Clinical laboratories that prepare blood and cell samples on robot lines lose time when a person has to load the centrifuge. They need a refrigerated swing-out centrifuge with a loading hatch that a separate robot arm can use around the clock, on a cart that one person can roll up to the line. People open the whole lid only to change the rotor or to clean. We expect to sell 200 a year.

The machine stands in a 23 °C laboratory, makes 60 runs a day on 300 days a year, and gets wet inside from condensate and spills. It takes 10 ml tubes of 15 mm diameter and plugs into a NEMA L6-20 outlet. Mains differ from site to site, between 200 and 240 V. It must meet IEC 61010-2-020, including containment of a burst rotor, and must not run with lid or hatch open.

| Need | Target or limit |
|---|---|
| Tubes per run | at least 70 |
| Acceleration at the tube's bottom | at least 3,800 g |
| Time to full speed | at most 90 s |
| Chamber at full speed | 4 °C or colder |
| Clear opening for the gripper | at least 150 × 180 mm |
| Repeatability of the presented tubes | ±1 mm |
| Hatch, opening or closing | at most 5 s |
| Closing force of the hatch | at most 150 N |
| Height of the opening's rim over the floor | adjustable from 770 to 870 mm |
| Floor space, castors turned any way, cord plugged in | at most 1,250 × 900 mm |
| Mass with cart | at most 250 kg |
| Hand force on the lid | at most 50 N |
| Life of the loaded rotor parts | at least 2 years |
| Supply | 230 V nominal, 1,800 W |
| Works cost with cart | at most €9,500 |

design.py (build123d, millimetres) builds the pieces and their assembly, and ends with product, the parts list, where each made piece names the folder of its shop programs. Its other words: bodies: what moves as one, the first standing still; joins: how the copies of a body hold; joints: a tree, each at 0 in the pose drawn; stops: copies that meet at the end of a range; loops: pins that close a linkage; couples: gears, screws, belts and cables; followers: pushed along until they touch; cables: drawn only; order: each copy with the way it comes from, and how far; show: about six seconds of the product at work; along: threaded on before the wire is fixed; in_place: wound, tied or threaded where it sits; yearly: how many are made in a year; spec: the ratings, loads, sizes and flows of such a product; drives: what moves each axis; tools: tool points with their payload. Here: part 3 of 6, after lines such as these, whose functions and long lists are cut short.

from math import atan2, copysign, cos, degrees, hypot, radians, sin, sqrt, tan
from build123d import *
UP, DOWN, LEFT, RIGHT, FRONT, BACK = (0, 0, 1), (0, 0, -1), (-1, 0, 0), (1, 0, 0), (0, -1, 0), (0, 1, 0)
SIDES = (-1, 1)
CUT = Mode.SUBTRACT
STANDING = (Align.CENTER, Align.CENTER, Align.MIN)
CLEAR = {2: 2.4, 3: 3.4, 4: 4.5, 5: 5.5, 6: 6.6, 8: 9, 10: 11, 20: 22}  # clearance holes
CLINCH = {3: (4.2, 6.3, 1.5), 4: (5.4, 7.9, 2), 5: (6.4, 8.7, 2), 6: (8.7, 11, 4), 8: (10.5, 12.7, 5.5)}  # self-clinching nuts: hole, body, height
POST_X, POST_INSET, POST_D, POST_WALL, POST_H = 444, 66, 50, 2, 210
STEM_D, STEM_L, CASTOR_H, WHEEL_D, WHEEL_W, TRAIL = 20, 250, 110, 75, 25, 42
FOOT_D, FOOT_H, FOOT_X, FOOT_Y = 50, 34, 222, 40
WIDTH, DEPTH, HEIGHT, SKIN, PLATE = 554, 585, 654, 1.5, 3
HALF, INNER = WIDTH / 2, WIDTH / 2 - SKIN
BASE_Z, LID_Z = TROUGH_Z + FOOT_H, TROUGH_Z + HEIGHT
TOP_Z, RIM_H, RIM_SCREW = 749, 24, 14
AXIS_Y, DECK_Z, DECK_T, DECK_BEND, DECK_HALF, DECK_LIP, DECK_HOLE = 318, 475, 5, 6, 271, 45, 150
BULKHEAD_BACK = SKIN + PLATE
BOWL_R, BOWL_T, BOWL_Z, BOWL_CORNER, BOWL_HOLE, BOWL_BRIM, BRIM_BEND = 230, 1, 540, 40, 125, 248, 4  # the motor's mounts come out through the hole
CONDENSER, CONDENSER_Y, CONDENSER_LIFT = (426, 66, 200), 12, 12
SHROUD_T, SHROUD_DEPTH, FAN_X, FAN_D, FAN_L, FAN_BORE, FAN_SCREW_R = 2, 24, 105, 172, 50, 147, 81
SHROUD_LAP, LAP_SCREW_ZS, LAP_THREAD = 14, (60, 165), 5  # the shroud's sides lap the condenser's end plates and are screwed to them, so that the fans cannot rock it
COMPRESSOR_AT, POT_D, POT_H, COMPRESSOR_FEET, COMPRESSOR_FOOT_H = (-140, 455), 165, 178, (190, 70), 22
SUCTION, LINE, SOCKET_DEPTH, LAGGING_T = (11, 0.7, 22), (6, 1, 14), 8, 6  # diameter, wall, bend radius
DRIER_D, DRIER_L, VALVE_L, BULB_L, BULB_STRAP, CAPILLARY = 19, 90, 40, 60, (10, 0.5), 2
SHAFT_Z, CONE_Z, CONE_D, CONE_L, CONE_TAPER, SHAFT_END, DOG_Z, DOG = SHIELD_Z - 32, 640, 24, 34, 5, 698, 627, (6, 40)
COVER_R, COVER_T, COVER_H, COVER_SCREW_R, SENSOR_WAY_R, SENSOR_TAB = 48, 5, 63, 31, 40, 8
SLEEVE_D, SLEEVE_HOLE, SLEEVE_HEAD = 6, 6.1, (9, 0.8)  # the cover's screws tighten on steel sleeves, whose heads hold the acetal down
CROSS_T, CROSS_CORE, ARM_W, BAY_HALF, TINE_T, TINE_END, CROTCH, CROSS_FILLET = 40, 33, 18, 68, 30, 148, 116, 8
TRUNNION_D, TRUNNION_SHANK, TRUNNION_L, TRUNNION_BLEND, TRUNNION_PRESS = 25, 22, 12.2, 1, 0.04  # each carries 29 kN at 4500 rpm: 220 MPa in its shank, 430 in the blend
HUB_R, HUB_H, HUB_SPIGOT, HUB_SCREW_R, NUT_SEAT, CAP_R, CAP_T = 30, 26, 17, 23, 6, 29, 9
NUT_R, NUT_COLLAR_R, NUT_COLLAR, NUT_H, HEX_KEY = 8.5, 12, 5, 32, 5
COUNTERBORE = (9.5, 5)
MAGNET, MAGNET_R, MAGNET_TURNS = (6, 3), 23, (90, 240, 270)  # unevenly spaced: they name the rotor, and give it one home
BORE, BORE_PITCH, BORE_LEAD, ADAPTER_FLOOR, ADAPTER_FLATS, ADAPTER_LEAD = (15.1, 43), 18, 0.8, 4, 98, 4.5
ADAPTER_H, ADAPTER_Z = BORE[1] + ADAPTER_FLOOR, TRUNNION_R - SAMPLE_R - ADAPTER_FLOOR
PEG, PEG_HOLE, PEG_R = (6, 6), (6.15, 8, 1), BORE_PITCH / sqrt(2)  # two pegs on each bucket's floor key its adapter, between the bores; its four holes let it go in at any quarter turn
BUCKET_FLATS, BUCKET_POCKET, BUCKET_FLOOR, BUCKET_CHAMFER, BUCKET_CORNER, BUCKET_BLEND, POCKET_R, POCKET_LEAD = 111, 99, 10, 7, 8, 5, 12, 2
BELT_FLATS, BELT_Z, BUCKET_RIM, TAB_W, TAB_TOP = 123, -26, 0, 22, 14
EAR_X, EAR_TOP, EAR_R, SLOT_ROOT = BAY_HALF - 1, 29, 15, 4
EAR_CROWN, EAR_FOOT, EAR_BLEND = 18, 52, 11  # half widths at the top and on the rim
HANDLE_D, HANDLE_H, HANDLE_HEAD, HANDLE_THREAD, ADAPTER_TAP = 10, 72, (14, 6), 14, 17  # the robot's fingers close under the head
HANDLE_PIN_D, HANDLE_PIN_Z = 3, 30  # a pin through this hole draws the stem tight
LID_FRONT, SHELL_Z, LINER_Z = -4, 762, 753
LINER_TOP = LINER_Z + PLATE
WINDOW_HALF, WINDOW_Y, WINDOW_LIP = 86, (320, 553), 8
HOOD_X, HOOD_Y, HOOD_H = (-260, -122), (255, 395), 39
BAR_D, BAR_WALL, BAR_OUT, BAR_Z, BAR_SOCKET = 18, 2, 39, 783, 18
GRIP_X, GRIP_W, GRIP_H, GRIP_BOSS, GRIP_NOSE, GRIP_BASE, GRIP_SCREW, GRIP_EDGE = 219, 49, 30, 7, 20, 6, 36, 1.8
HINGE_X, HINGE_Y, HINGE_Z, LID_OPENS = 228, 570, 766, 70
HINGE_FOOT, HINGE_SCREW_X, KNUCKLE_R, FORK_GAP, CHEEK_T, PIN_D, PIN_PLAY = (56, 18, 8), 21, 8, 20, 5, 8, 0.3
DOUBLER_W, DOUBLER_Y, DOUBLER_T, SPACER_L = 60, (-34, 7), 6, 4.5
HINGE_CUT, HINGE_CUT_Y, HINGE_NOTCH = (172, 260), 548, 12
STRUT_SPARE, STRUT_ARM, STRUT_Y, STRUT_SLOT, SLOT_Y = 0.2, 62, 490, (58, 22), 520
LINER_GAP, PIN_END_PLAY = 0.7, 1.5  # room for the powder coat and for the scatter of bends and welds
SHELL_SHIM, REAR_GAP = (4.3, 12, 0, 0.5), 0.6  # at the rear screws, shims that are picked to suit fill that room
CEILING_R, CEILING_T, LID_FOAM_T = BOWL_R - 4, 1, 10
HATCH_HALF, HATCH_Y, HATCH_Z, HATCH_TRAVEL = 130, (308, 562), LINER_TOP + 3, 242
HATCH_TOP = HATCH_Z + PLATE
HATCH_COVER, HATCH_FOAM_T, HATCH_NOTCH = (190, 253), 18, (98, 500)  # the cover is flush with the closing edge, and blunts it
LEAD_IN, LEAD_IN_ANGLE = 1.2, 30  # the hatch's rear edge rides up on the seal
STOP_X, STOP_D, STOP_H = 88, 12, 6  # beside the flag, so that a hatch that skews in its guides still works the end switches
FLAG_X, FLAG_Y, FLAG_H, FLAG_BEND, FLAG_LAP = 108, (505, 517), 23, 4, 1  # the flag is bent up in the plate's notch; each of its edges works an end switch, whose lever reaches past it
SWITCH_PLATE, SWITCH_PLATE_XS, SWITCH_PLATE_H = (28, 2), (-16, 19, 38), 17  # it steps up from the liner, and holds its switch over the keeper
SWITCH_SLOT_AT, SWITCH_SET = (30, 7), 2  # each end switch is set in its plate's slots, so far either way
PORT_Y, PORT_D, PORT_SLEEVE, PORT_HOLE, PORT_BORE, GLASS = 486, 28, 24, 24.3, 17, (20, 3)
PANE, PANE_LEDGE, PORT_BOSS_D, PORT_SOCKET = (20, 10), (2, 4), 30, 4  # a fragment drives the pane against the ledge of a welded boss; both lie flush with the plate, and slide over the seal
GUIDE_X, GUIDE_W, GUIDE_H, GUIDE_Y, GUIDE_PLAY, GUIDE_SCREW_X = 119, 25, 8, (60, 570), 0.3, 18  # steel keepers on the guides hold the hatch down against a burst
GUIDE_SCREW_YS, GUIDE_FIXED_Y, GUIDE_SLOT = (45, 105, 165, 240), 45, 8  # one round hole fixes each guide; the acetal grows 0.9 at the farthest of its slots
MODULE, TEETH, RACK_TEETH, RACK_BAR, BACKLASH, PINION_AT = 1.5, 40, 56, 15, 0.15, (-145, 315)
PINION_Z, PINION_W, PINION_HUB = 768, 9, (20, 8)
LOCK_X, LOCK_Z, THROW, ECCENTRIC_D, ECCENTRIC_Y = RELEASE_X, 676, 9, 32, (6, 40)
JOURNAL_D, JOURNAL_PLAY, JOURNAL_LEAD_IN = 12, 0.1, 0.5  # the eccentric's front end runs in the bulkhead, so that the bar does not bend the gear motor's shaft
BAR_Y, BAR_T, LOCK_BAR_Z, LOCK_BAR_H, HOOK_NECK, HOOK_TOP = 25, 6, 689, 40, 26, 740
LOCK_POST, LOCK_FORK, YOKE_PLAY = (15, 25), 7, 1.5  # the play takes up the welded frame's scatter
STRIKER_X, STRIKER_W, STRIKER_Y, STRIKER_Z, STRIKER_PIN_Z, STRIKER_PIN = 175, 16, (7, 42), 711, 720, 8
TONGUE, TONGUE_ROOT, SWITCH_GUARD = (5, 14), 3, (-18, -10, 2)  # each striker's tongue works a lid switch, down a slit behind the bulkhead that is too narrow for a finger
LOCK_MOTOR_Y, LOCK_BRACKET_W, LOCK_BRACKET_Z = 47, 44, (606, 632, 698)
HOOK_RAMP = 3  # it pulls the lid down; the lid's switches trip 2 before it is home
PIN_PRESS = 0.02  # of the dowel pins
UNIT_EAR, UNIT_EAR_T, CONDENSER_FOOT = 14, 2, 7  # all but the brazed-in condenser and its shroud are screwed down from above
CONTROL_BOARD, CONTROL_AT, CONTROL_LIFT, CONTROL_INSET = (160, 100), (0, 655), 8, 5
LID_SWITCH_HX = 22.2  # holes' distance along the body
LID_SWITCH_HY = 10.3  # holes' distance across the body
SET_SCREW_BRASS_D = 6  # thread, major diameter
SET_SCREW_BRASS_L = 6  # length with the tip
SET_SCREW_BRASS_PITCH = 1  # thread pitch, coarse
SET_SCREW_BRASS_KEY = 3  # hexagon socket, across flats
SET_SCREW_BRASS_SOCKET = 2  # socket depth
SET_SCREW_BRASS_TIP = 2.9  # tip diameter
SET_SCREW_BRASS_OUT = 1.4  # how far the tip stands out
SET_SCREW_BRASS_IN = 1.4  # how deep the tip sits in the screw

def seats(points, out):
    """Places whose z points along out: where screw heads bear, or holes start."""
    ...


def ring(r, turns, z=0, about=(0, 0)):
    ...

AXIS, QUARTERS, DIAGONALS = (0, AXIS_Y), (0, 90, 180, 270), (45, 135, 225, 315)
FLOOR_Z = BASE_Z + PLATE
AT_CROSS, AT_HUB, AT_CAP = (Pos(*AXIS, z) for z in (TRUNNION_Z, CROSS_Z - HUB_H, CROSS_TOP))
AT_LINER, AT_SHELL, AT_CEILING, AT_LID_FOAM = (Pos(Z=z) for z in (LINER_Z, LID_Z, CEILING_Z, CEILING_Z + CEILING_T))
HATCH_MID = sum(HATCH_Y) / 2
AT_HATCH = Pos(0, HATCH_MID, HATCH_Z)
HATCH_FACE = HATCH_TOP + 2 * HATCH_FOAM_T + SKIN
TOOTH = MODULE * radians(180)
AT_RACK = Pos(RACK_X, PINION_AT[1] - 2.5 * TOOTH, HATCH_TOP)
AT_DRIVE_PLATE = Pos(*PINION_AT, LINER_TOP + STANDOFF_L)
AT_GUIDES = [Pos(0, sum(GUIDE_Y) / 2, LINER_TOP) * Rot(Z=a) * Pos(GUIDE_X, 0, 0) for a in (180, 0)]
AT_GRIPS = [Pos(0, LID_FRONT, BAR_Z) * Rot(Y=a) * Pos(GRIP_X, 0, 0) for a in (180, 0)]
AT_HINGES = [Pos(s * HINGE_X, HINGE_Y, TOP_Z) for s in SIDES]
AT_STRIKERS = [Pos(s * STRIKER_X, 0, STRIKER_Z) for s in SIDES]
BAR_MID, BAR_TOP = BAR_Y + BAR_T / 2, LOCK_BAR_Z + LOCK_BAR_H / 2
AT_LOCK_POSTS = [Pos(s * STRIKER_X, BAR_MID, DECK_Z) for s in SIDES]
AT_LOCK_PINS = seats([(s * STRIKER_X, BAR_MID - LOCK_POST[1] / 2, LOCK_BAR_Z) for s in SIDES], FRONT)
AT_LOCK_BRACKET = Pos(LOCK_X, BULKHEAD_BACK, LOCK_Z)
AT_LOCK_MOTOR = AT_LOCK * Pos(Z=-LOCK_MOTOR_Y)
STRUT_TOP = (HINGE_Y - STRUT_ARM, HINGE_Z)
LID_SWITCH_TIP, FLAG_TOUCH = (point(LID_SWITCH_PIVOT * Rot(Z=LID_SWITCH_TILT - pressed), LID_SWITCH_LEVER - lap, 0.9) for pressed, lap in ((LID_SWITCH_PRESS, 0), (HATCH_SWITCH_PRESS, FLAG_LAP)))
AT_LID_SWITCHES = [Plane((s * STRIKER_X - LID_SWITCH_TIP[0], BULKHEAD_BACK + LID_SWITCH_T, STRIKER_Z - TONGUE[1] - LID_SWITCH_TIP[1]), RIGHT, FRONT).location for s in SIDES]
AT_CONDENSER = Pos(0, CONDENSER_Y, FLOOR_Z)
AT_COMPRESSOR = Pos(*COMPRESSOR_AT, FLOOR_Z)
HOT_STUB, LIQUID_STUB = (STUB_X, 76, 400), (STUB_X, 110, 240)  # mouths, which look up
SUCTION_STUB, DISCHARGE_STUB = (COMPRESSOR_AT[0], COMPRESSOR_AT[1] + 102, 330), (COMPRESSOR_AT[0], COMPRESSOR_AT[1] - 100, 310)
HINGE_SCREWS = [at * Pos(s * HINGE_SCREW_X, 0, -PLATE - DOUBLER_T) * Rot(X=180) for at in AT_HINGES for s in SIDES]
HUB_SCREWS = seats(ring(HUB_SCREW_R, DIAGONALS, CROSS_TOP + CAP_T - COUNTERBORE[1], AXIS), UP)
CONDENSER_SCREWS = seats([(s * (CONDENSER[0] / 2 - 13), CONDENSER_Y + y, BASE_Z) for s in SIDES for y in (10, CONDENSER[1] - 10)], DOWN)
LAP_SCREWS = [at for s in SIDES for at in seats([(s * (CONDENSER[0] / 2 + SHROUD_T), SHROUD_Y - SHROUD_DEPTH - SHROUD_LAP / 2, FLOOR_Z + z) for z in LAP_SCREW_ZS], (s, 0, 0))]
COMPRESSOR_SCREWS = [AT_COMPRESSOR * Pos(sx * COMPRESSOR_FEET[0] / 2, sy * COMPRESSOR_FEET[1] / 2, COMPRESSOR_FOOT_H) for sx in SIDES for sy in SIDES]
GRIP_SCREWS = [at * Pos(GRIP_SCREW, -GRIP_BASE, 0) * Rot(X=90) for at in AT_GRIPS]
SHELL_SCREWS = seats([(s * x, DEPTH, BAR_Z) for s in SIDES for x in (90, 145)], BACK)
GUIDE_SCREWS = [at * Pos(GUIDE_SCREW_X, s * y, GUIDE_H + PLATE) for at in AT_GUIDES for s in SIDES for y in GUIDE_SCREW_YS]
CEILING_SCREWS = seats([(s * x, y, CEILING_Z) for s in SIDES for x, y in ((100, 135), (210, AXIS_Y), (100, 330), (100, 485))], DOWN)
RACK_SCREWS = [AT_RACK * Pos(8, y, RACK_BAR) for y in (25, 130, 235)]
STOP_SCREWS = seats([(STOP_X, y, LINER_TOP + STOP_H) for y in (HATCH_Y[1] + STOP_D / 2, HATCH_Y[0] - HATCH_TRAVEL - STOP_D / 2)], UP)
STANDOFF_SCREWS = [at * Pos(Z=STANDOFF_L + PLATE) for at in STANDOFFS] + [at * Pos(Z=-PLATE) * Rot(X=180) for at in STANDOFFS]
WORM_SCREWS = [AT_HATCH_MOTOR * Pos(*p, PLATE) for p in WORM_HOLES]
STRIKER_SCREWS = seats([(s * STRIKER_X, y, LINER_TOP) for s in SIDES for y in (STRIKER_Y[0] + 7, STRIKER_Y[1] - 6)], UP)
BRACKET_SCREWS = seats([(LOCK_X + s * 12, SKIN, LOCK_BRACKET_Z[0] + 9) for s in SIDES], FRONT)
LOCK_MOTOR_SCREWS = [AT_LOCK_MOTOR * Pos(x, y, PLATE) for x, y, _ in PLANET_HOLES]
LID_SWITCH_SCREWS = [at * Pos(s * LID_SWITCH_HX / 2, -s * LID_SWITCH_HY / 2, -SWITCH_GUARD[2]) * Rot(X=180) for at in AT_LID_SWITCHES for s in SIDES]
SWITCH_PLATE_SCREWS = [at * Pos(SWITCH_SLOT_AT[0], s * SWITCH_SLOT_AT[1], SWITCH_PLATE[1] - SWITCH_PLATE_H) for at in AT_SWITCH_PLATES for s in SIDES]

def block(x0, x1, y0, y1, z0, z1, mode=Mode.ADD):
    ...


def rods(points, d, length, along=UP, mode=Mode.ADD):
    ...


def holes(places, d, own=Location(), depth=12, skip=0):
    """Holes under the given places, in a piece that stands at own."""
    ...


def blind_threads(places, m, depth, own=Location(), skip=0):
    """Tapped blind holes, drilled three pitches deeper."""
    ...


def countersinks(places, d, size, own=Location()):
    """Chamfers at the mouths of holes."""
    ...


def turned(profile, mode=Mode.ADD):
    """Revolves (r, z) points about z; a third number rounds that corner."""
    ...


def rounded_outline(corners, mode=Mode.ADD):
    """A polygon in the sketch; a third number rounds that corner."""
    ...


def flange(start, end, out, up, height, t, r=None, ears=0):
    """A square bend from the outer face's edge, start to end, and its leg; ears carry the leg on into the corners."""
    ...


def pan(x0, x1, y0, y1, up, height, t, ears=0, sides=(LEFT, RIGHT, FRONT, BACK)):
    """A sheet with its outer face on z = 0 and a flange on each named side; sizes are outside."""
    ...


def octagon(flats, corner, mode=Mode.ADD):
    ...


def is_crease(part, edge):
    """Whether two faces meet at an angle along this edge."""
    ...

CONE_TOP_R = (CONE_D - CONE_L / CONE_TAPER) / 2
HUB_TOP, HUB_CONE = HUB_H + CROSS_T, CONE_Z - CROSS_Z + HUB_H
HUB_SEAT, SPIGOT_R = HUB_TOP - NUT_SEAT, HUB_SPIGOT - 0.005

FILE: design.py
HUB_PROFILE = [(CONE_D / 2 + 1, 0), (HUB_R - 1, 0), (HUB_R, 1), (HUB_R, HUB_H), (SPIGOT_R, HUB_H), (SPIGOT_R, HUB_TOP - 1.2), (HUB_SPIGOT - 0.7, HUB_TOP - 0.2), (NUT_COLLAR_R + 0.5, HUB_TOP - 0.2),
               (NUT_COLLAR_R + 0.5, HUB_SEAT), (CONE_TOP_R, HUB_SEAT), (CONE_TOP_R, HUB_CONE + CONE_L), (CONE_D / 2 + 0.2, HUB_CONE - 0.4 * CONE_TAPER), (CONE_D / 2 + 0.2, 0.8)]
DOG_SLOT, HUB_TAP = (DOG[0] + 0.2, 9), 14


def make_rotor_hub():
    with BuildPart() as hub:
        turned(HUB_PROFILE)
        block(-HUB_R, HUB_R, -DOG_SLOT[0] / 2, DOG_SLOT[0] / 2, 0, DOG_SLOT[1], CUT)
        blind_threads(HUB_SCREWS, 5, HUB_TAP, AT_HUB, CROSS_T + CAP_T - COUNTERBORE[1])
        rods(ring(MAGNET_R, MAGNET_TURNS), MAGNET[0] + 0.1, MAGNET[1], mode=CUT)
    return hub.part


CAP_PROFILE = [(NUT_R + 0.3, 0), (CAP_R, 0), (CAP_R, CAP_T - 1), (CAP_R - 1, CAP_T), (NUT_R + 0.3, CAP_T)]


def make_hub_cap():
    with BuildPart() as cap:
        turned(CAP_PROFILE)
        holes(HUB_SCREWS, CLEAR[5], AT_CAP)
        holes(HUB_SCREWS, COUNTERBORE[0], AT_CAP, COUNTERBORE[1], -COUNTERBORE[1])
    return cap.part


NUT_PROFILE = [(0, 0), (NUT_COLLAR_R - 0.5, 0), (NUT_COLLAR_R, 0.5), (NUT_COLLAR_R, NUT_COLLAR), (NUT_R, NUT_COLLAR), (NUT_R, NUT_H - 1), (NUT_R - 1, NUT_H), (0, NUT_H)]
NUT_TAP = 19


def make_clamp_nut():
    with BuildPart() as nut:
        turned(NUT_PROFILE)
        blind_threads([Rot(X=180)], 12, NUT_TAP)
        rods([(0, 0, 0)], HEX_KEY, NUT_H, mode=CUT)
        with BuildSketch(Plane.XY.offset(NUT_H)):
            RegularPolygon(HEX_KEY / 2, 6, major_radius=False)
        extrude(amount=-NUT_H + NUT_TAP, mode=CUT)
    return nut.part


BUCKET_Z, SLOT_X, SLOT_W = ADAPTER_Z - BUCKET_FLOOR, BAY_HALF - TRUNNION_L - 0.3, TRUNNION_D + 0.1


def ear_outline():
    """The bucket as seen along its trunnions, as a sketch."""
    half = [(EAR_X, BUCKET_Z), (EAR_X, BUCKET_RIM), (EAR_FOOT, BUCKET_RIM, EAR_BLEND), (EAR_CROWN, EAR_TOP, EAR_R)]
    with BuildSketch() as outline:
        rounded_outline(half + [(-y, *rest) for y, *rest in half[::-1]])
    return outline.sketch


def make_bucket():
    """Its origin lies on the trunnions' axis; +y is outward. A belt round the rim keeps the ears from folding inward."""
    half, diagonal = BELT_FLATS / 2, BELT_FLATS / sqrt(2)
    quarter = [(EAR_X, diagonal - EAR_X), (diagonal - half, half)]
    with BuildPart() as bucket:
        with BuildSketch(Plane.XY.offset(BUCKET_Z)):
            octagon(BUCKET_FLATS, BUCKET_CORNER)
        extrude(amount=BELT_Z - BUCKET_Z)
        chamfer(bucket.edges().group_by(Axis.Z)[0], BUCKET_CHAMFER)
        block(-BELT_FLATS, BELT_FLATS, -BELT_FLATS, BELT_FLATS, BELT_Z, EAR_TOP)
        fillet([e for e in bucket.edges().group_by(Axis.Z)[-3] if e.center().length < BELT_FLATS], BUCKET_BLEND)
        with BuildSketch(Plane.XY.offset(BUCKET_Z)):
            rounded_outline([(sx * x, sy * y, BUCKET_CORNER) for sx, sy in ((1, 1), (-1, 1), (-1, -1), (1, -1)) for x, y in quarter[::sx * sy]])
        extrude(amount=EAR_TOP - BUCKET_Z, mode=Mode.INTERSECT)
        extrude(Plane.YZ * ear_outline(), EAR_X, both=True, mode=Mode.INTERSECT)
        block(-TAB_W / 2, TAB_W / 2, -half, half, BUCKET_RIM, TAB_TOP)
        with BuildPart(mode=CUT) as slots:
            with BuildSketch(Plane.YZ.offset(SLOT_X)):
                with Locations((0, BELT_Z)):
                    SlotCenterToCenter(-2 * BELT_Z - 0.1, SLOT_W, rotation=90)
            extrude(amount=EAR_X - SLOT_X)
            fillet(slots.edges().group_by(Axis.X)[0], SLOT_ROOT)
            mirror(about=Plane.YZ)
        with BuildPart(mode=CUT) as well:
            with BuildSketch(Plane.XY.offset(ADAPTER_Z)):
                octagon(BUCKET_POCKET, POCKET_R)
            extrude(amount=EAR_TOP - ADAPTER_Z)
            fillet(well.edges().group_by(Axis.Z)[0], BUCKET_BLEND)
        with BuildSketch(Plane.XY.offset(EAR_TOP - POCKET_LEAD)):  # with the adapter's own chamfer, those on ears and tabs catch a miss of 7
            octagon(BUCKET_POCKET, POCKET_R)
        extrude(amount=POCKET_LEAD, taper=-45, mode=CUT)
        with BuildSketch(Plane.YZ), Locations((0, TAB_TOP)):
            Trapezoid(BUCKET_POCKET + 2 * POCKET_LEAD, POCKET_LEAD, 45, rotation=180, align=(Align.CENTER, Align.MIN))
        extrude(amount=TAB_W / 2, both=True, mode=CUT)
        rods(ring(PEG_R, DIAGONALS[::2], ADAPTER_Z), *PEG)
    return bucket.part


BORES = [(i * BORE_PITCH, j * BORE_PITCH, ADAPTER_H) for j in range(-2, 3) for i in range(-2, 3) if 0 < abs(i) + abs(j) < 4]


def make_adapter():
    with BuildPart() as adapter:
        with BuildSketch():
            octagon(ADAPTER_FLATS, POCKET_R)
        extrude(amount=ADAPTER_H)
        chamfer(adapter.edges().group_by(Axis.Z)[0], ADAPTER_LEAD)
        rods(BORES, *BORE, DOWN, CUT)
        countersinks([Pos(p) for p in BORES], BORE[0], BORE_LEAD)
        blind_threads([Pos(Z=ADAPTER_H)], 8, ADAPTER_TAP)
        pegs = seats(ring(PEG_R, DIAGONALS), DOWN)
        holes(pegs, PEG_HOLE[0], depth=PEG_HOLE[1])
        countersinks(pegs, PEG_HOLE[0], PEG_HOLE[2])
    return adapter.part


HEAD_R, HEAD_Z = HANDLE_HEAD[0] / 2, HANDLE_H - HANDLE_HEAD[1]
HANDLE_PROFILE = [(0, -HANDLE_THREAD), (3.2, -HANDLE_THREAD), (4, 0.8 - HANDLE_THREAD), (4, 0), (HANDLE_D / 2, 0), (HANDLE_D / 2, HEAD_Z - 2), (HEAD_R, HEAD_Z), (HEAD_R, HANDLE_H - 2), (HEAD_R - 2, HANDLE_H), (0, HANDLE_H)]


def make_adapter_stem():
    with BuildPart() as stem:
        turned(HANDLE_PROFILE)
        rods([(-HANDLE_D / 2, 0, HANDLE_PIN_Z)], HANDLE_PIN_D, HANDLE_D, RIGHT, CUT)
    return stem.part


# Lid

def make_lid_shell():
    front, back = WINDOW_Y
    with BuildPart() as shell:
        pan(-HALF, HALF, LID_FRONT, DEPTH, DOWN, LID_Z - SHELL_Z, SKIN, ears=SKIN)  # the welded corners stay as folded
        block(-WINDOW_HALF, WINDOW_HALF, front, back + 3 * SKIN, 0, -SKIN, CUT)
        lip = WINDOW_HALF - SKIN
        block(-lip, lip, back + 2 * SKIN, back + 3 * SKIN, 0, -SKIN)
        flange((-lip, back + 2 * SKIN, 0), (lip, back + 2 * SKIN, 0), FRONT, DOWN, WINDOW_LIP, SKIN)
        with BuildSketch():  # the hatch motor stands through it
            with Locations((sum(HOOD_X) / 2 + 1, PINION_AT[1])):
                RectangleRounded(HOOD_X[1] - HOOD_X[0] - 7, 60, 3)
        extrude(amount=-SKIN, mode=CUT)
        for s in SIDES:
            block(s * HINGE_CUT[0], s * HINGE_CUT[1], DEPTH - SKIN, DEPTH, SHELL_Z - LID_Z, SHELL_Z + HINGE_NOTCH - LID_Z, CUT)
        holes(GRIP_SCREWS, CLEAR[6], AT_SHELL)
        holes(SHELL_SCREWS, CLEAR[4], AT_SHELL)
    return shell.part


def make_drive_hood():
    w, d = HOOD_X[1] - HOOD_X[0], HOOD_Y[1] - HOOD_Y[0]
    with BuildPart() as hood:
        pan(-w / 2, w / 2, -d / 2, d / 2, DOWN, HOOD_H, SKIN, ears=SKIN)
    return hood.part


def make_lid_liner():
    half, front, back = INNER - LINER_GAP - 2 * PLATE, LID_FRONT + SKIN + 2 * PLATE, DEPTH - SKIN - REAR_GAP - 2 * PLATE
    with BuildPart() as liner:
        block(-half, half, front, back, 0, PLATE)
        flange((-half, front, 0), (half, front, 0), FRONT, UP, 42, PLATE)
        for s in SIDES:
            flange((s * half, front, 0), (s * half, HINGE_CUT_Y - 8, 0), (s, 0, 0), UP, 24, PLATE)
            flange((s * 78, back, 0), (s * 160, back, 0), BACK, UP, 38, PLATE)
            block(s * HINGE_CUT[0], s * HALF, HINGE_CUT_Y, DEPTH, 0, PLATE, CUT)
            block(s * HINGE_X - FORK_GAP / 2, s * HINGE_X + FORK_GAP / 2, STRUT_TOP[0] - 12, DEPTH, 0, PLATE, CUT)
        block(-70, 70, HINGE_Y + 3, DEPTH, 0, PLATE, CUT)  # clears the gasket as the lid opens
        with BuildSketch():
            with Locations((0, sum(WINDOW_Y) / 2)):
                RectangleRounded(2 * WINDOW_HALF, WINDOW_Y[1] - WINDOW_Y[0], 5)
            with Locations(AXIS):
                Circle(BOWL_R - 2, mode=Mode.INTERSECT)
        extrude(amount=PLATE, mode=CUT)
        holes(GRIP_SCREWS, CLINCH[6][0], AT_LINER)
        holes(SHELL_SCREWS, CLINCH[4][0], AT_LINER)
        holes(SWITCH_PLATE_SCREWS, 3, AT_LINER)
        holes(STOP_SCREWS, 6, AT_LINER)
        holes(CEILING_SCREWS, 4, AT_LINER, 14)
        holes(GUIDE_SCREWS, 5, AT_LINER, 14)
        holes(STANDOFF_SCREWS[4:], CLEAR[4], AT_LINER)
        holes(STRIKER_SCREWS, CLEAR[5], AT_LINER)
    return liner.part


def make_hinge_cheek():
    """Its origin lies on the hinge's axis."""
    sole, neck, toe, seat = LINER_TOP - HINGE_Z, HINGE_CUT_Y - HINGE_Y, -STRUT_ARM - 30, TOP_Z + HINGE_FOOT[2] - HINGE_Z
    with BuildPart() as cheek:
        with BuildSketch(Plane.YZ):
            rounded_outline([(toe, sole), (neck, sole), (neck + 4, -KNUCKLE_R), (0, -KNUCKLE_R), (0, KNUCKLE_R), (-STRUT_ARM - 10, 14, 10), (toe, sole + 8, 3)])
            Circle(KNUCKLE_R)
            with Locations(Rot(Z=LID_OPENS)):  # the heel, which lands on the hinge block
                Polygon((0, 0), (2, seat), (HINGE_FOOT[1] / 2, seat), (HINGE_FOOT[1] / 2, seat + 3), (KNUCKLE_R - 1, 3), align=None)
            with Locations((0, 0), (-STRUT_ARM, 0)):
                Circle((PIN_D + PIN_PLAY) / 2, mode=CUT)
        extrude(amount=CHEEK_T / 2, both=True)
    return cheek.part


KNUCKLE_W, KNUCKLE_Z = FORK_GAP - 0.6, HINGE_Z - TOP_Z


def make_hinge_block():
    with BuildPart() as piece:
        Box(*HINGE_FOOT, align=STANDING)
        with BuildSketch(Plane.YZ):
            r = HINGE_FOOT[1] / 2
            Rectangle(2 * r, KNUCKLE_Z, align=(Align.CENTER, Align.MIN))
            with Locations((0, KNUCKLE_Z)):
                Circle(r)
                Circle((PIN_D + 0.1) / 2, mode=CUT)
        extrude(amount=KNUCKLE_W / 2, both=True)
        holes(HINGE_SCREWS[:2], 6, AT_HINGES[0], HINGE_FOOT[2], DOUBLER_T + PLATE)
    return piece.part


def make_hinge_doubler():
    """Under the top plate, it takes the moment of a lid that is pushed against its stop."""
    front, back = DOUBLER_Y
    with BuildPart() as plate:
        with BuildSketch():
            with Locations((0, (front + back) / 2)):
                RectangleRounded(DOUBLER_W, back - front, 3)
            with Locations((0, SLOT_Y - HINGE_Y)):
                SlotOverall(*STRUT_SLOT, rotation=90, mode=CUT)
            with GridLocations(2 * HINGE_SCREW_X, 0, 2, 1):
                Circle(CLEAR[6] / 2, mode=CUT)
        extrude(amount=-DOUBLER_T)
    return plate.part


def ceiling_outline():
    """The chamber's roof inside the gasket, open where the hatch is, as a sketch."""
    with BuildSketch() as roof:
        with Locations(AXIS):
            Circle(CEILING_R)
        with Locations((0, WINDOW_Y[0])):
            RectangleRounded(2 * WINDOW_HALF, 2 * CEILING_R, 5, align=(Align.CENTER, Align.MIN), mode=CUT)
        fillet(roof.vertices().group_by(Axis.Y)[-1], 5)
    return roof.sketch


def make_lid_insulation():
    """Under the liner, which so stays warm and dry."""
    with BuildPart() as foam:
        extrude(ceiling_outline(), LID_FOAM_T)
        holes(CEILING_SCREWS, 8.5, AT_LID_FOAM)
        holes(STANDOFF_SCREWS[4:], 9, AT_LID_FOAM, LID_FOAM_T, -LID_FOAM_T)
    return foam.part


def make_lid_ceiling():
    with BuildPart() as sheet:
        extrude(ceiling_outline(), CEILING_T)
        holes(CEILING_SCREWS, CLEAR[4], AT_CEILING)
    return sheet.part


GRIP_R = BAR_D / 2 + 4


def make_handle_block():
    """Its origin lies on the lid's face at its inner side; +x is outward."""
    tip = -BAR_OUT - GRIP_R
    with BuildPart() as grip:
        with BuildSketch(Plane.YZ.offset(-GRIP_BOSS)):
            rounded_outline([(0, -GRIP_H / 2), (0, GRIP_H / 2), (tip, GRIP_R - 0.3, GRIP_R - 1), (tip, 0.3 - GRIP_R, GRIP_R - 1)])
        extrude(amount=GRIP_W + GRIP_BOSS)
        with BuildSketch():
            rounded_outline([(0, 0), (GRIP_W, 0), (GRIP_W, -GRIP_BASE, 3), (GRIP_NOSE, tip - 3), (-GRIP_BOSS, tip - 3), (-GRIP_BOSS, -BAR_OUT + GRIP_R + 2, 2), (0, -BAR_OUT + GRIP_R + 10, 10)])
        extrude(amount=GRIP_H, both=True, mode=Mode.INTERSECT)
        fillet([e for e in grip.edges() if is_crease(grip.part, e) and e.center().Y < -0.1], GRIP_EDGE)
        with BuildSketch(Plane.XZ.offset(GRIP_BASE)):  # the scoop for the screw
            with Locations((GRIP_SCREW + 8, 0)):
                SlotOverall(36, BAR_D + 2)
        extrude(amount=-tip, mode=CUT)
        rods([(-GRIP_BOSS, -BAR_OUT, 0)], BAR_D + 0.3, BAR_SOCKET, RIGHT, CUT)
        holes(GRIP_SCREWS[1:], CLEAR[6], AT_GRIPS[1])
    return grip.part


BAR_L = 2 * (GRIP_X - GRIP_BOSS + BAR_SOCKET) - 0.4


def make_handle_bar():
    with BuildPart() as bar:
        Cylinder(BAR_D / 2, BAR_L)
        Hole(BAR_D / 2 - BAR_WALL)
    return bar.part


# Hatch

HATCH_L, PORT_OFFSET = HATCH_Y[1] - HATCH_Y[0], PORT_Y - HATCH_MID


def make_hatch_plate():
    end, notch = HATCH_L / 2, HATCH_NOTCH[1] - HATCH_MID
    root, (front, back) = FLAG_X - FLAG_BEND, (y - HATCH_MID for y in FLAG_Y)
    with BuildPart() as plate:
        with BuildSketch():
            rounded_outline([(-HATCH_HALF, -end, 3), (HATCH_HALF, -end, 3), (HATCH_HALF, notch, 3), (HATCH_NOTCH[0], notch, 2), (HATCH_NOTCH[0], end, 3), (-HATCH_HALF, end, 3)])
        extrude(amount=PLATE)
        with BuildSketch(Plane.YZ):
            rounded_outline([(end - LEAD_IN / tan(radians(LEAD_IN_ANGLE)), 0), (end, 0), (end, LEAD_IN)])
        extrude(amount=HATCH_HALF, both=True, mode=CUT)
        block(HATCH_NOTCH[0], root, front, back, 0, PLATE)
        flange((root, front, 0), (root, back, 0), RIGHT, UP, FLAG_H, PLATE, FLAG_BEND)
        rods([(0, PORT_OFFSET, 0)], PORT_HOLE, PLATE, mode=CUT)
        holes(RACK_SCREWS, 3, AT_HATCH, 20)
    return plate.part


def make_hatch_cover():
    w, d = HATCH_COVER
    with BuildPart() as cover:
        pan(-w / 2, w / 2, -d / 2, d / 2, DOWN, HATCH_FACE - HATCH_TOP, SKIN, ears=SKIN)
        rods([(0, PORT_OFFSET, 0)], PORT_HOLE, SKIN, DOWN, CUT)
    return cover.part


def make_hatch_insulation():
    with BuildPart() as foam:
        with BuildSketch():
            RectangleRounded(HATCH_COVER[0] - 7, HATCH_COVER[1] - 7, 3)
            with Locations((0, PORT_OFFSET)):
                Circle(PORT_BOSS_D / 2 + PLATE + 1, mode=CUT)  # clear of the boss's weld
        extrude(amount=HATCH_FOAM_T)
    return foam.part


LEDGE_R, LEDGE_Z = PANE[0] / 2 - PANE_LEDGE[0], PANE[1] + PANE_LEDGE[1]
PORT_BOSS_H, PORT_Z, SEAT_R, SOCKET_R = LEDGE_Z + PORT_SOCKET, LEDGE_Z + 1, PANE[0] / 2 + 0.1, PORT_SLEEVE / 2 + 0.1

PORT_BOSS_PROFILE = [(SEAT_R + 0.3, 0), (PORT_SLEEVE / 2 - 0.3, 0), (PORT_SLEEVE / 2, 0.3), (PORT_SLEEVE / 2, PLATE), (PORT_BOSS_D / 2, PLATE), (PORT_BOSS_D / 2, PORT_BOSS_H - 0.5), (PORT_BOSS_D / 2 - 0.5, PORT_BOSS_H),
                     (SOCKET_R + 0.5, PORT_BOSS_H), (SOCKET_R, PORT_BOSS_H - 0.5), (SOCKET_R, LEDGE_Z), (LEDGE_R, LEDGE_Z), (LEDGE_R, PANE[1]), (SEAT_R, PANE[1]), (SEAT_R, 0.3)]


def make_port_boss():
    with BuildPart() as boss:
        turned(PORT_BOSS_PROFILE)
    return boss.part


PORT_L = HATCH_FACE - HATCH_Z - PORT_Z
PORT_PROFILE = [(PORT_BORE / 2, 0), (PORT_SLEEVE / 2 - 0.6, 0), (PORT_SLEEVE / 2, 0.6), (PORT_SLEEVE / 2, PORT_L), (PORT_D / 2, PORT_L), (PORT_D / 2, PORT_L + 0.8), (PORT_D / 2 - 0.4, PORT_L + 1.2),
                (GLASS[0] / 2 + 0.1, PORT_L + 1.2), (GLASS[0] / 2 + 0.1, PORT_L + 1 - GLASS[1]), (PORT_BORE / 2, PORT_L + 1 - GLASS[1])]


def make_sight_port():
    with BuildPart() as port:
        turned(PORT_PROFILE)
    return port.part


SEAL_T, SEAL_W = 4, 5  # soft sponge faced with PTFE film, squeezed by a quarter: it presses with 60 N and drags with 20


def make_hatch_seal():
    with BuildPart() as seal:
        with BuildSketch():
            RectangleRounded(2 * (WINDOW_HALF + SEAL_W), WINDOW_Y[1] - WINDOW_Y[0] + 2 * SEAL_W, 4)
            RectangleRounded(2 * WINDOW_HALF, WINDOW_Y[1] - WINDOW_Y[0], 4, mode=CUT)
        extrude(amount=SEAL_T)
    return seal.part


GROOVE, LEDGE = HATCH_HALF + GUIDE_PLAY - GUIDE_X, HATCH_Z - LINER_TOP
GUIDE_SECTION = [(0, 0), (GUIDE_W, 0), (GUIDE_W, GUIDE_H), (0, GUIDE_H), (0, LEDGE + PLATE + GUIDE_PLAY), (GROOVE, LEDGE + PLATE + GUIDE_PLAY), (GROOVE, LEDGE), (0, LEDGE)]
GUIDE_L = GUIDE_Y[1] - GUIDE_Y[0]


def make_hatch_guide():
    with BuildPart() as guide:
        with BuildSketch(Plane.XZ):
            rounded_outline(GUIDE_SECTION)
        extrude(amount=GUIDE_L / 2, both=True)
        with BuildSketch():
            with Locations((GUIDE_SCREW_X, GUIDE_FIXED_Y)):
                Circle(CLEAR[5] / 2)
            with Locations([(GUIDE_SCREW_X, s * y) for s in SIDES for y in GUIDE_SCREW_YS if s * y != GUIDE_FIXED_Y]):
                SlotOverall(GUIDE_SLOT, CLEAR[5], rotation=90)
        extrude(amount=GUIDE_H, mode=CUT)
    return guide.part


def make_hatch_keeper():
    with BuildPart() as keeper:
        with BuildSketch():
            RectangleRounded(GUIDE_W, GUIDE_L, 3, align=(Align.MIN, Align.CENTER))
        extrude(amount=PLATE)
        holes(GUIDE_SCREWS[8:], CLEAR[5], AT_GUIDES[1] * Pos(Z=GUIDE_H))
    return keeper.part


def make_switch_plate():
    """Its origin lies under the switch's middle; it is tapped for a switch either side up."""
    (w, t), (inner, step, outer), h = SWITCH_PLATE, SWITCH_PLATE_XS, SWITCH_PLATE_H
    with BuildPart() as plate:
        with BuildSketch(Plane.XZ):
            rounded_outline([(inner, 0), (step, 0, 2 * t), (step, t - h, t), (outer, t - h), (outer, -h), (step - t, -h, 2 * t), (step - t, -t, t), (inner, -t)])
        extrude(amount=w / 2, both=True)
        with BuildSketch():
            with GridLocations(LID_SWITCH_HX, LID_SWITCH_HY, 2, 2):
                Circle(3 / 2)
            with Locations([(SWITCH_SLOT_AT[0], s * SWITCH_SLOT_AT[1]) for s in SIDES]):
                SlotCenterToCenter(2 * SWITCH_SET, CLEAR[3], rotation=90)
        extrude(amount=-h, mode=CUT)
    return plate.part


PRESSURE = radians(20)
RACK_L = RACK_TEETH * TOOTH


def make_hatch_rack():
    """Its pitch line is x = 0; a tooth stands at each end, cut in half."""
    def gap_half(x):
        return TOOTH / 4 + BACKLASH / 4 - x * tan(PRESSURE)

    with BuildPart() as rack:
        block(-MODULE, RACK_BAR - MODULE, 0, RACK_L, 0, RACK_BAR)
        with BuildSketch():
            with Locations([(0, (k + 0.5) * TOOTH) for k in range(RACK_TEETH)]):
                Polygon(*[(x, s * gap_half(x)) for x, s in ((-MODULE, -1), (1.25 * MODULE, -1), (1.25 * MODULE, 1), (-MODULE, 1))], align=None)
        extrude(amount=RACK_BAR, mode=CUT)
        holes(RACK_SCREWS, CLEAR[3], AT_RACK, RACK_BAR)
    return rack.part


PITCH_R = MODULE * TEETH / 2
PINION_H, PINION_BORE, PINION_SCREW_Z = PINION_W + PINION_HUB[1], 8, PINION_W + PINION_HUB[1] / 2
PINION_PROFILE = [(PINION_BORE / 2, 0), (PITCH_R + MODULE, 0), (PITCH_R + MODULE, PINION_W), (PINION_HUB[0] / 2, PINION_W), (PINION_HUB[0] / 2, PINION_H - 0.5), (PINION_HUB[0] / 2 - 0.5, PINION_H), (PINION_BORE / 2, PINION_H)]


def make_hatch_pinion():
    """A tooth points along +x."""
    base, root, tip = PITCH_R * cos(PRESSURE), PITCH_R - 1.25 * MODULE, PITCH_R + MODULE + 0.1

    def flank(r, side):
        roll = sqrt(max((r / base) ** 2 - 1, 0))
        half = (TOOTH / 4 - BACKLASH / 4) / PITCH_R + tan(PRESSURE) - PRESSURE - roll + atan2(roll, 1)
        return ring(r, [side * (180 / TEETH - degrees(half))])[0]

    with BuildSketch() as gap:
        with BuildLine():
            for side in SIDES:
                ThreePointArc(flank(root, side), flank(PITCH_R, side), flank(tip, side))
            for r in (root, tip):
                Line(flank(r, -1), flank(r, 1))
        make_face()
    with BuildPart() as pinion:
        turned(PINION_PROFILE)
        with BuildSketch():
            with PolarLocations(0, TEETH, 180 / TEETH):
                add(gap.sketch)
        extrude(amount=PINION_W, mode=CUT)
        rods([(0, 0, PINION_SCREW_Z)], 4, PINION_HUB[0], RIGHT, CUT)
    return pinion.part


def make_drive_plate():
    with BuildPart() as plate:
        with BuildSketch():
            with Locations((-19, 0)):
                RectangleRounded(78, 100, 5)
            Circle(7, mode=CUT)
        extrude(amount=PLATE)
        holes(WORM_SCREWS + STANDOFF_SCREWS[:4], CLEAR[4], AT_DRIVE_PLATE)
    return plate.part


# Lid lock

STRIKER_H, STRIKER_TAP, STRIKER_SLOT = LINER_Z - STRIKER_Z, 7, (BAR_Y - 1.5, BAR_Y + BAR_T + 1.5, HOOK_TOP + 2 - STRIKER_Z)
TONGUE_Y = STRIKER_Y[0] + TONGUE[0]
STRIKER_OUTLINE = [(STRIKER_Y[0], -TONGUE[1]), (TONGUE_Y, -TONGUE[1]), (TONGUE_Y, 0, TONGUE_ROOT), (STRIKER_Y[1], 0), (STRIKER_Y[1], STRIKER_H), (STRIKER_Y[0], STRIKER_H)]


def make_striker():
    with BuildPart() as striker:
        with BuildSketch(Plane.YZ):
            rounded_outline(STRIKER_OUTLINE)
        extrude(amount=STRIKER_W / 2, both=True)
        with BuildSketch(Plane.YZ):
            with Locations((sum(STRIKER_SLOT[:2]) / 2, 0)):
                SlotCenterToCenter(2 * STRIKER_SLOT[2] - 2, STRIKER_SLOT[1] - STRIKER_SLOT[0], rotation=90)
        extrude(amount=STRIKER_W, both=True, mode=CUT)
        rods([(0, STRIKER_Y[0], STRIKER_PIN_Z - STRIKER_Z)], STRIKER_PIN - PIN_PRESS, STRIKER_Y[1], BACK, CUT)
        blind_threads(STRIKER_SCREWS[:2], 5, STRIKER_TAP, AT_STRIKERS[0], PLATE)
    return striker.part


def make_lock_bar():
    """Drawn locked; its origin lies between the posts' pins."""
    edge, yoke, drop, end = LOCK_BAR_H / 2, LOCK_X - THROW, LOCK_Z - LOCK_BAR_Z, -STRIKER_X - 2 * THROW - 14
    grip, top, reach = STRIKER_PIN_Z + STRIKER_PIN / 2 - LOCK_BAR_Z, HOOK_TOP - LOCK_BAR_Z, ECCENTRIC_D / 2 + THROW + YOKE_PLAY
    with BuildPart() as bar:
        with BuildSketch(Plane.XZ):
            rounded_outline([(end, -edge, 6), (yoke - 26, -edge, 4), (yoke - 26, drop - reach - 9, 6), (yoke + 26, drop - reach - 9, 6), (yoke + 26, edge, 6), (end, edge, 6)])
            for x in (-STRIKER_X, STRIKER_X):  # hooks
                throat = x + STRIKER_PIN / 2 + 1.5
                rounded_outline([(throat, edge), (throat + HOOK_NECK, edge), (throat + HOOK_NECK, top, 12), (x - 9, top, 3), (x - 9, grip + HOOK_RAMP, 1), (x - 2, grip), (throat, grip, 3)])
            with Locations((yoke, drop)):
                RectangleRounded(ECCENTRIC_D + 0.3, 2 * reach, 3, mode=CUT)
            with Locations([(s * STRIKER_X - THROW, 0) for s in SIDES]):
                SlotCenterToCenter(2 * (THROW + YOKE_PLAY), PIN_D + PIN_PLAY, mode=CUT)
        extrude(amount=-BAR_T)
    return bar.part


LOCK_POST_H = BAR_TOP - DECK_Z


def make_lock_post():
    with BuildPart() as post:
        Box(*LOCK_POST, LOCK_POST_H, align=STANDING)
        with BuildSketch(Plane.YZ):
            with Locations((0, LOCK_POST_H)):
                SlotCenterToCenter(2 * LOCK_BAR_H, LOCK_FORK, rotation=90)
        extrude(amount=LOCK_POST[0], both=True, mode=CUT)
        holes(AT_LOCK_PINS[:1], PIN_D + 0.1, AT_LOCK_POSTS[0], LOCK_POST[1])
    return post.part


def make_switch_guard():
    """It carries the post's face on along the switch's lever; its origin is the switch's."""
    (x0, y0, t), x1, y1 = SWITCH_GUARD, LID_SWITCH_TIP[0] - STRIKER_W / 2 - 2, BAR_TOP - AT_LID_SWITCHES[0].position.Z
    with BuildPart() as guard:
        with BuildSketch():
            rounded_outline([(x0, y0, 2), (x1, y0, 2), (x1, y1, 2), (x0, y1, 2)])
        extrude(amount=-t)
        holes(LID_SWITCH_SCREWS[:2], CLEAR[3], AT_LID_SWITCHES[0])
    return guard.part


ECCENTRIC_L, ECCENTRIC_BORE, ECCENTRIC_SCREW_Z = ECCENTRIC_Y[1] - ECCENTRIC_Y[0], (8, 15), 5.5
ECCENTRIC_PROFILE = [(0, 0), (ECCENTRIC_D / 2 - 0.5, 0), (ECCENTRIC_D / 2, 0.5), (ECCENTRIC_D / 2, ECCENTRIC_L - 0.3), (ECCENTRIC_D / 2 - 0.3, ECCENTRIC_L), (0, ECCENTRIC_L)]
JOURNAL_END = ECCENTRIC_Y[1] - SKIN  # flush with the bulkhead's front


def make_lock_eccentric():
    """The motor's shaft enters at z = 0, the release key through the journal at the other end."""
    with BuildPart() as cam:
        turned(ECCENTRIC_PROFILE)
        rods([(THROW, 0, ECCENTRIC_L)], JOURNAL_D - JOURNAL_PLAY, JOURNAL_END - ECCENTRIC_L)
        chamfer(cam.edges().sort_by(Axis.Z)[-1], JOURNAL_LEAD_IN)
        rods([(THROW, 0, 0)], *ECCENTRIC_BORE, mode=CUT)
        with BuildSketch():
            with Locations((THROW, 0)):
                RegularPolygon(HEX_KEY / 2, 6, major_radius=False)
        extrude(amount=JOURNAL_END, mode=CUT)
        rods([(THROW, 0, ECCENTRIC_SCREW_Z)], 5, ECCENTRIC_D, BACK, CUT)
    return cam.part


def make_lock_bracket():
    low, step, top = (z - LOCK_Z for z in LOCK_BRACKET_Z)
    out, t = LOCK_MOTOR_Y - BULKHEAD_BACK, PLATE
    with BuildPart() as bracket:
        with BuildSketch(Plane.YZ):
            rounded_outline([(0, low), (t, low), (t, step, t), (out, step, 2 * t), (out, top), (out - t, top), (out - t, step + t, t), (0, step + t, 2 * t)])
        extrude(amount=LOCK_BRACKET_W / 2, both=True)
        holes(BRACKET_SCREWS, CLINCH[5][0], AT_LOCK_BRACKET)
        holes(LOCK_MOTOR_SCREWS, CLEAR[3], AT_LOCK_BRACKET)
        holes([AT_LOCK_MOTOR * Pos(Z=PLATE)], 18.5, AT_LOCK_BRACKET)
    return bracket.part


# Bought parts

def screw(m, length, head_d, head_h, key, dome):
    with BuildPart() as piece:
        top = [(head_d / 2, 0.15 * head_h), (0.42 * head_d, 0.55 * head_h), (0.24 * head_d, head_h)] if dome else [(head_d / 2, 0.9 * head_h), (head_d / 2 - 0.1 * head_h, head_h)]
        turned([(0, -length), (0.38 * m, -length), (m / 2, 0.12 * m - length), (m / 2, 0), (head_d / 2, 0), *top, (0, head_h)])
        with BuildSketch(Plane.XY.offset(head_h)):
            RegularPolygon(key / 2, 6, major_radius=False)
        extrude(amount=-0.55 * head_h, mode=CUT)
    return piece.part


def make_button_screw(m, length):
    """ISO 7380."""
    return screw(m, length, *{3: (5.7, 1.65, 2), 4: (7.6, 2.2, 2.5), 5: (9.5, 2.75, 3), 6: (10.5, 3.3, 4), 8: (14, 4.4, 5)}[m], True)


def make_cap_screw(m, length):
    """ISO 4762."""
    return screw(m, length, *{2: (3.8, 2, 1.5), 3: (5.5, 3, 2.5), 4: (7, 4, 3), 5: (8.5, 5, 4), 6: (10, 6, 5), 8: (13, 8, 6)}[m], False)


def lathe_part(profile):
    with BuildPart() as piece:
        turned(profile)
    return piece.part


def sleeve(bore, outside, low, high):
    return lathe_part([(bore / 2, low), (outside / 2, low), (outside / 2, high), (bore / 2, high)])


def make_set_screw(m, length):
    """ISO 4026."""
    return lathe_part([(0, -length), (0.38 * m, -length), (m / 2, 0.12 * m - length), (m / 2, 0), (m / 4, 0), (m / 4, -m / 2), (0, -m / 2)])


def make_set_screw_brass_screw():
    up = (Align.CENTER, Align.CENTER, Align.MIN)
    with BuildPart() as screw:
        with Locations((0, 0, SET_SCREW_BRASS_OUT)):
            Cylinder(SET_SCREW_BRASS_D / 2, SET_SCREW_BRASS_L - SET_SCREW_BRASS_OUT, align=up)
        chamfer(screw.edges().filter_by(GeomType.CIRCLE), 0.6 * SET_SCREW_BRASS_PITCH)
        with Locations((0, 0, SET_SCREW_BRASS_OUT)):
            Cylinder(SET_SCREW_BRASS_TIP / 2, SET_SCREW_BRASS_IN, align=up, mode=Mode.SUBTRACT)
        with BuildSketch(Plane.XY.offset(SET_SCREW_BRASS_L)):
            RegularPolygon(SET_SCREW_BRASS_KEY / 2, 6, major_radius=False)
        extrude(amount=-SET_SCREW_BRASS_SOCKET, mode=Mode.SUBTRACT)
    return screw.part


def make_set_screw_brass_tip():
    with BuildPart() as tip:
        Cylinder(SET_SCREW_BRASS_TIP / 2, SET_SCREW_BRASS_OUT + SET_SCREW_BRASS_IN, align=(Align.CENTER, Align.CENTER, Align.MIN))
        chamfer(tip.edges().sort_by(Axis.Z)[0], 0.08 * SET_SCREW_BRASS_TIP)
    return tip.part


def make_tapping_screw():
    return lathe_part([(0, -6.5), (0.3, -6.5), (1.1, -4.8), (1.1, 0), (2, 0), (2, 1), (1.3, 1.8), (0, 1.8)])


def hexagon_nut(flats, m, length):
    with BuildPart() as nut:
        with BuildSketch():
            RegularPolygon(flats / 2, 6, major_radius=False)
            Circle(m / 2, mode=CUT)
        extrude(amount=length)
    return nut.part


def make_lock_nut():
    """ISO 10511, M4."""
    with BuildPart() as nut:
        add(hexagon_nut(7, 4, NUT_T))
        turned([(2, NUT_T), (3.3, NUT_T), (2.8, 5), (2, 5)])
    return nut.part


def make_clinch_nut(m):
    shank, body, height = CLINCH[m]
    return lathe_part([(m / 2, -0.9), (shank / 2, -0.9), (shank / 2, 0), (body / 2, 0), (body / 2, height), (m / 2, height)])


def make_cover_sleeve():
    bore, r, (head, t) = CLEAR[4] / 2, SLEEVE_D / 2, SLEEVE_HEAD
    return lathe_part([(bore, -COVER_T), (r - 0.2, -COVER_T), (r, 0.5 - COVER_T), (r, 0), (head / 2, 0), (head / 2, t), (bore, t)])


def make_hatch_stop():
    with BuildPart() as spacer:
        Cylinder(STOP_D / 2, STOP_H, align=STANDING)
        chamfer(spacer.edges().filter_by(GeomType.CIRCLE), 0.2)
        Hole(3.2)
    return spacer.part


def make_board_post():
    with BuildPart() as post:
        add(hexagon_nut(5.5, 3, CONTROL_LIFT))
        rods([(0, 0, -6)], 3, 8)
    return post.part


def bearing_rings(bore, outside, width, inner):
    """Inner ring; outer ring with balls and shields."""
    a, b, c = bore / 2, inner / 2, outside / 2
    return (lathe_part([(a + 0.6, 0), (b, 0), (b, width), (a + 0.6, width), (a, width - 0.6), (a, 0.6)]),
            lathe_part([(b + 0.1, 0.3), (c - 4, 0.3), (c - 4, 0), (c - 0.6, 0), (c, 0.6), (c, width - 0.6), (c - 0.6, width), (c - 4, width), (c - 4, width - 0.3), (b + 0.1, width - 0.3)]))


def make_foot():
    return lathe_part([(0, -FOOT_H), (FOOT_D / 2, -FOOT_H, 3), (FOOT_D / 2, 0), (4, 0), (4, 13), (0, 13)])


def make_post_cap():
    r, bore = POST_D / 2, POST_D / 2 - POST_WALL
    with BuildPart() as plug:
        turned([(0, 0), (bore - 2.8, 0), (bore - 2.8, -17), (bore - 1.2, -17), (bore - 1.2, 0), (r, 0), (r, 5, 2), (0, 5)])
        for k in range(1, 5):  # ribs, as they lie squeezed in the tube
            add(sleeve(2 * bore - 3, 2 * bore, -3.7 * k, 0.9 - 3.7 * k))
    return plug.part


def make_grommet(hole, bore, wall):
    r = hole / 2
    return lathe_part([(bore / 2, -2), (r, -2), (r + 0.7, 0), (r, 0), (r, wall), (r + 1.5, wall), (r + 1.5, wall + 1.5), (bore / 2, wall + 1.5)])


AXLE, BRAKE_PIN = (TRAIL, 0, WHEEL_D / 2 - CASTOR_H), (36, 0, -19)
FORK_HALF, FORK_T, BRAKE_HALF, TYRE_T = WHEEL_W / 2 + 2, 4, 21, 7


def make_castor_stem():
    return lathe_part([(0, -18), (14, -18), (14, -8), (STEM_D / 2 + 2, -8), (STEM_D / 2, -5), (STEM_D / 2, STEM_L - 2), (STEM_D / 2 - 2, STEM_L), (0, STEM_L)])


def rivet(at, d, half, head):
    """Along y, with a domed head at each end."""
    with Locations(Pos(at) * Rot(X=90)):
        add(lathe_part([(0, -half - head / 4), (head / 2, -half - head / 4, head / 5), (head / 2, -half), (d / 2, -half), (d / 2, half), (head / 2, half), (head / 2, half + head / 4, head / 5), (0, half + head / 4)]))


def make_castor_fork():
    with BuildPart() as fork:
        turned([(0, -24), (24, -24), (29, -17, 5), (29, 0, 7.5), (19, 0, 2), (17, -7.8), (14.2, -7.8), (14.2, -18), (0, -18)])
        for s in SIDES:
            with BuildSketch(Plane.XZ.offset(s * FORK_HALF)):
                rounded_outline([(-17, -20), (-9, -46, 30), (TRAIL - 14, AXLE[2] - 16, 14), (TRAIL + 16, AXLE[2] - 16, 15), (TRAIL + 6, -14, 3), (0, -14)])
            extrude(amount=s * FORK_T)
        rivet(AXLE, 8, FORK_HALF + FORK_T, 11)
        rivet(BRAKE_PIN, 4, BRAKE_HALF, 6)
    return fork.part


def make_castor_brake():
    """The brake's housing, which carries the pedal between its cheeks."""
    with BuildPart() as brake:
        with BuildSketch(Plane.XZ):
            rounded_outline([(27, -27, 2), (84, -24), (92, -25, 3), (92, -15, 4), (84, -15, 3), (56, -7, 10), (27, -5, 2)])
        extrude(amount=BRAKE_HALF, both=True)
        fillet([e for e in brake.edges() if abs(e.center().Y) > 1], 1)
        block(52, 100, -FORK_HALF - FORK_T, FORK_HALF + FORK_T, 0, -30, CUT)
        block(0, 52, -FORK_HALF - FORK_T, FORK_HALF + FORK_T, -13.5, -30, CUT)
        rods([(0, 0, -30)], 58.4, 30, mode=CUT)
        rods([(BRAKE_PIN[0], -BRAKE_HALF, BRAKE_PIN[2])], 4, 2 * BRAKE_HALF, BACK, CUT)
    return brake.part


def make_castor_pedal():
    with BuildPart() as pedal:
        with BuildSketch(Plane.XZ):
            rounded_outline([(52, -16), (90, -20), (97, -25, 1), (101, -19, 3), (96, -11, 6), (84, -10, 12), (74, -4, 20), (52, -4, 1.5)])
        extrude(amount=FORK_HALF + FORK_T, both=True)
        with Locations((63, 0, -2.8)), GridLocations(5, 4.5, 3, 7):  # the tread
            Sphere(1.8, mode=CUT)
    return pedal.part


def make_castor_wheel():
    r, w = WHEEL_D / 2 - TYRE_T, WHEEL_W / 2
    return lathe_part([(4.05, -w - 1.8), (9, -w - 1.8), (r - 2, -w, 3), (r, -w + 1.5), (r, w - 1.5), (r - 2, w, 3), (9, w + 1.8), (4.05, w + 1.8)])


def make_castor_tyre():
    r, w = WHEEL_D / 2, WHEEL_W / 2
    return lathe_part([(r - TYRE_T, -w), (r, -w, 4), (r, w, 4), (r - TYRE_T, w)])


def make_condenser():
    w, d, h = CONDENSER
    with BuildPart() as coil:
        block(-w / 2, w / 2, 2, d - 2, CONDENSER_LIFT, CONDENSER_LIFT + h)
        with BuildSketch(Plane.XY.offset(CONDENSER_LIFT + 4)):
            with Locations((0, 2), (0, d - 2)), GridLocations(12, 0, 35, 1):
                Rectangle(8, 16)
        extrude(amount=h - 8, mode=CUT)
        for s in SIDES:
            block(s * w / 2, s * (w / 2 - 2), 0, d, 0, CONDENSER_LIFT + h)
            block(s * w / 2, s * (w / 2 - 24), 0, d, 0, CONDENSER_FOOT)
        with BuildSketch(Plane.XZ.offset(-d / 2)):  # return bends
            with GridLocations(w, 48, 2, 4, align=(Align.CENTER, Align.MIN)), Locations((0, CONDENSER_LIFT + 28)):
                Circle(16)
        extrude(amount=4, both=True)
        for (x, y, z), d_pipe in ((HOT_STUB, LINE[0]), (LIQUID_STUB, LINE[0])):
            y, z = y - CONDENSER_Y, z - FLOOR_Z
            rods([(x, d / 2, z - 18)], 8, y - d / 2, BACK)
            rods([(x, y, z - 24)], 9, 24)
            rods([(x, y, z)], d_pipe + 0.1, SOCKET_DEPTH, DOWN, CUT)
        holes(CONDENSER_SCREWS, 4, AT_CONDENSER, CONDENSER_FOOT, PLATE)
        holes(LAP_SCREWS, 4, AT_CONDENSER, LAP_THREAD, SHROUD_T)
    return coil.part


def make_fan_frame():
    with BuildPart() as frame:
        turned([(FAN_BORE / 2, 0), (FAN_D / 2, 0), (FAN_D / 2, 4), (FAN_BORE / 2 + 2.5, 4), (FAN_BORE / 2 + 2.5, FAN_L), (FAN_BORE / 2, FAN_L)])
        turned([(0, 6), (5, 6), (5, FAN_L - 8), (32, FAN_L - 8), (32, FAN_L), (0, FAN_L)])
        with Locations((0, 0, FAN_L - 4)):
            for a in (0, 90):
                Box(FAN_BORE + 1, 6, 4, rotation=(0, 0, a), align=STANDING)
        rods(ring(FAN_SCREW_R, DIAGONALS), CLEAR[4], 4, mode=CUT)
    return frame.part


def make_fan_impeller():
    with BuildPart() as wheel:
        turned([(0, 3), (32, 3, 4), (32, FAN_L - 8.2), (5.05, FAN_L - 8.2), (5.05, 5.8), (0, 5.8)])
        with PolarLocations(49, 5), Locations((0, 0, FAN_L / 2 - 3)):
            Box(42, 42, 1.5, rotation=(40, 0, 0))
    return wheel.part


def make_compressor():
    r = POT_D / 2
    with BuildPart() as pot:
        turned([(0, 14), (r, 14, 35), (r, 110), (r + 3, 110), (r + 3, 118), (r, 118), (r, POT_H, 55), (0, POT_H)])
        with Locations((0, 0, 14)):
            Box(COMPRESSOR_FEET[0] + 30, COMPRESSOR_FEET[1] + 30, 3, align=STANDING)
        with GridLocations(*COMPRESSOR_FEET, 2, 2):
            Cylinder(14, COMPRESSOR_FOOT_H, align=STANDING)  # rubber feet with steel sleeves
        block(r - 10, r + 30, -22, 22, 45, 100)  # start relay and terminals
        rods([(0, 0, 130)], LINE[0], r + 35, LEFT)  # charging stub, pinched and brazed
        for (x, y, z), d in ((SUCTION_STUB, SUCTION[0]), (DISCHARGE_STUB, LINE[0])):
            y, z = y - COMPRESSOR_AT[1], z - FLOOR_Z
            rods([(0, 0, z - 22)], d + 2, abs(y), (0, y, 0))
            rods([(0, y, z - 30)], d + 3, 30)
            rods([(0, y, z)], d + 0.1, SOCKET_DEPTH, DOWN, CUT)
        holes(COMPRESSOR_SCREWS, CLEAR[6], AT_COMPRESSOR, COMPRESSOR_FOOT_H)
    return pot.part


def make_filter_drier():
    r, top = DRIER_D / 2, DRIER_L
    return lathe_part([(2, 0), (3, 0), (3, 12), (r, 22), (r, top - 20), (4.2, top - 10), (4.2, top), (3.05, top), (3.05, top - SOCKET_DEPTH), (2, top - SOCKET_DEPTH)])
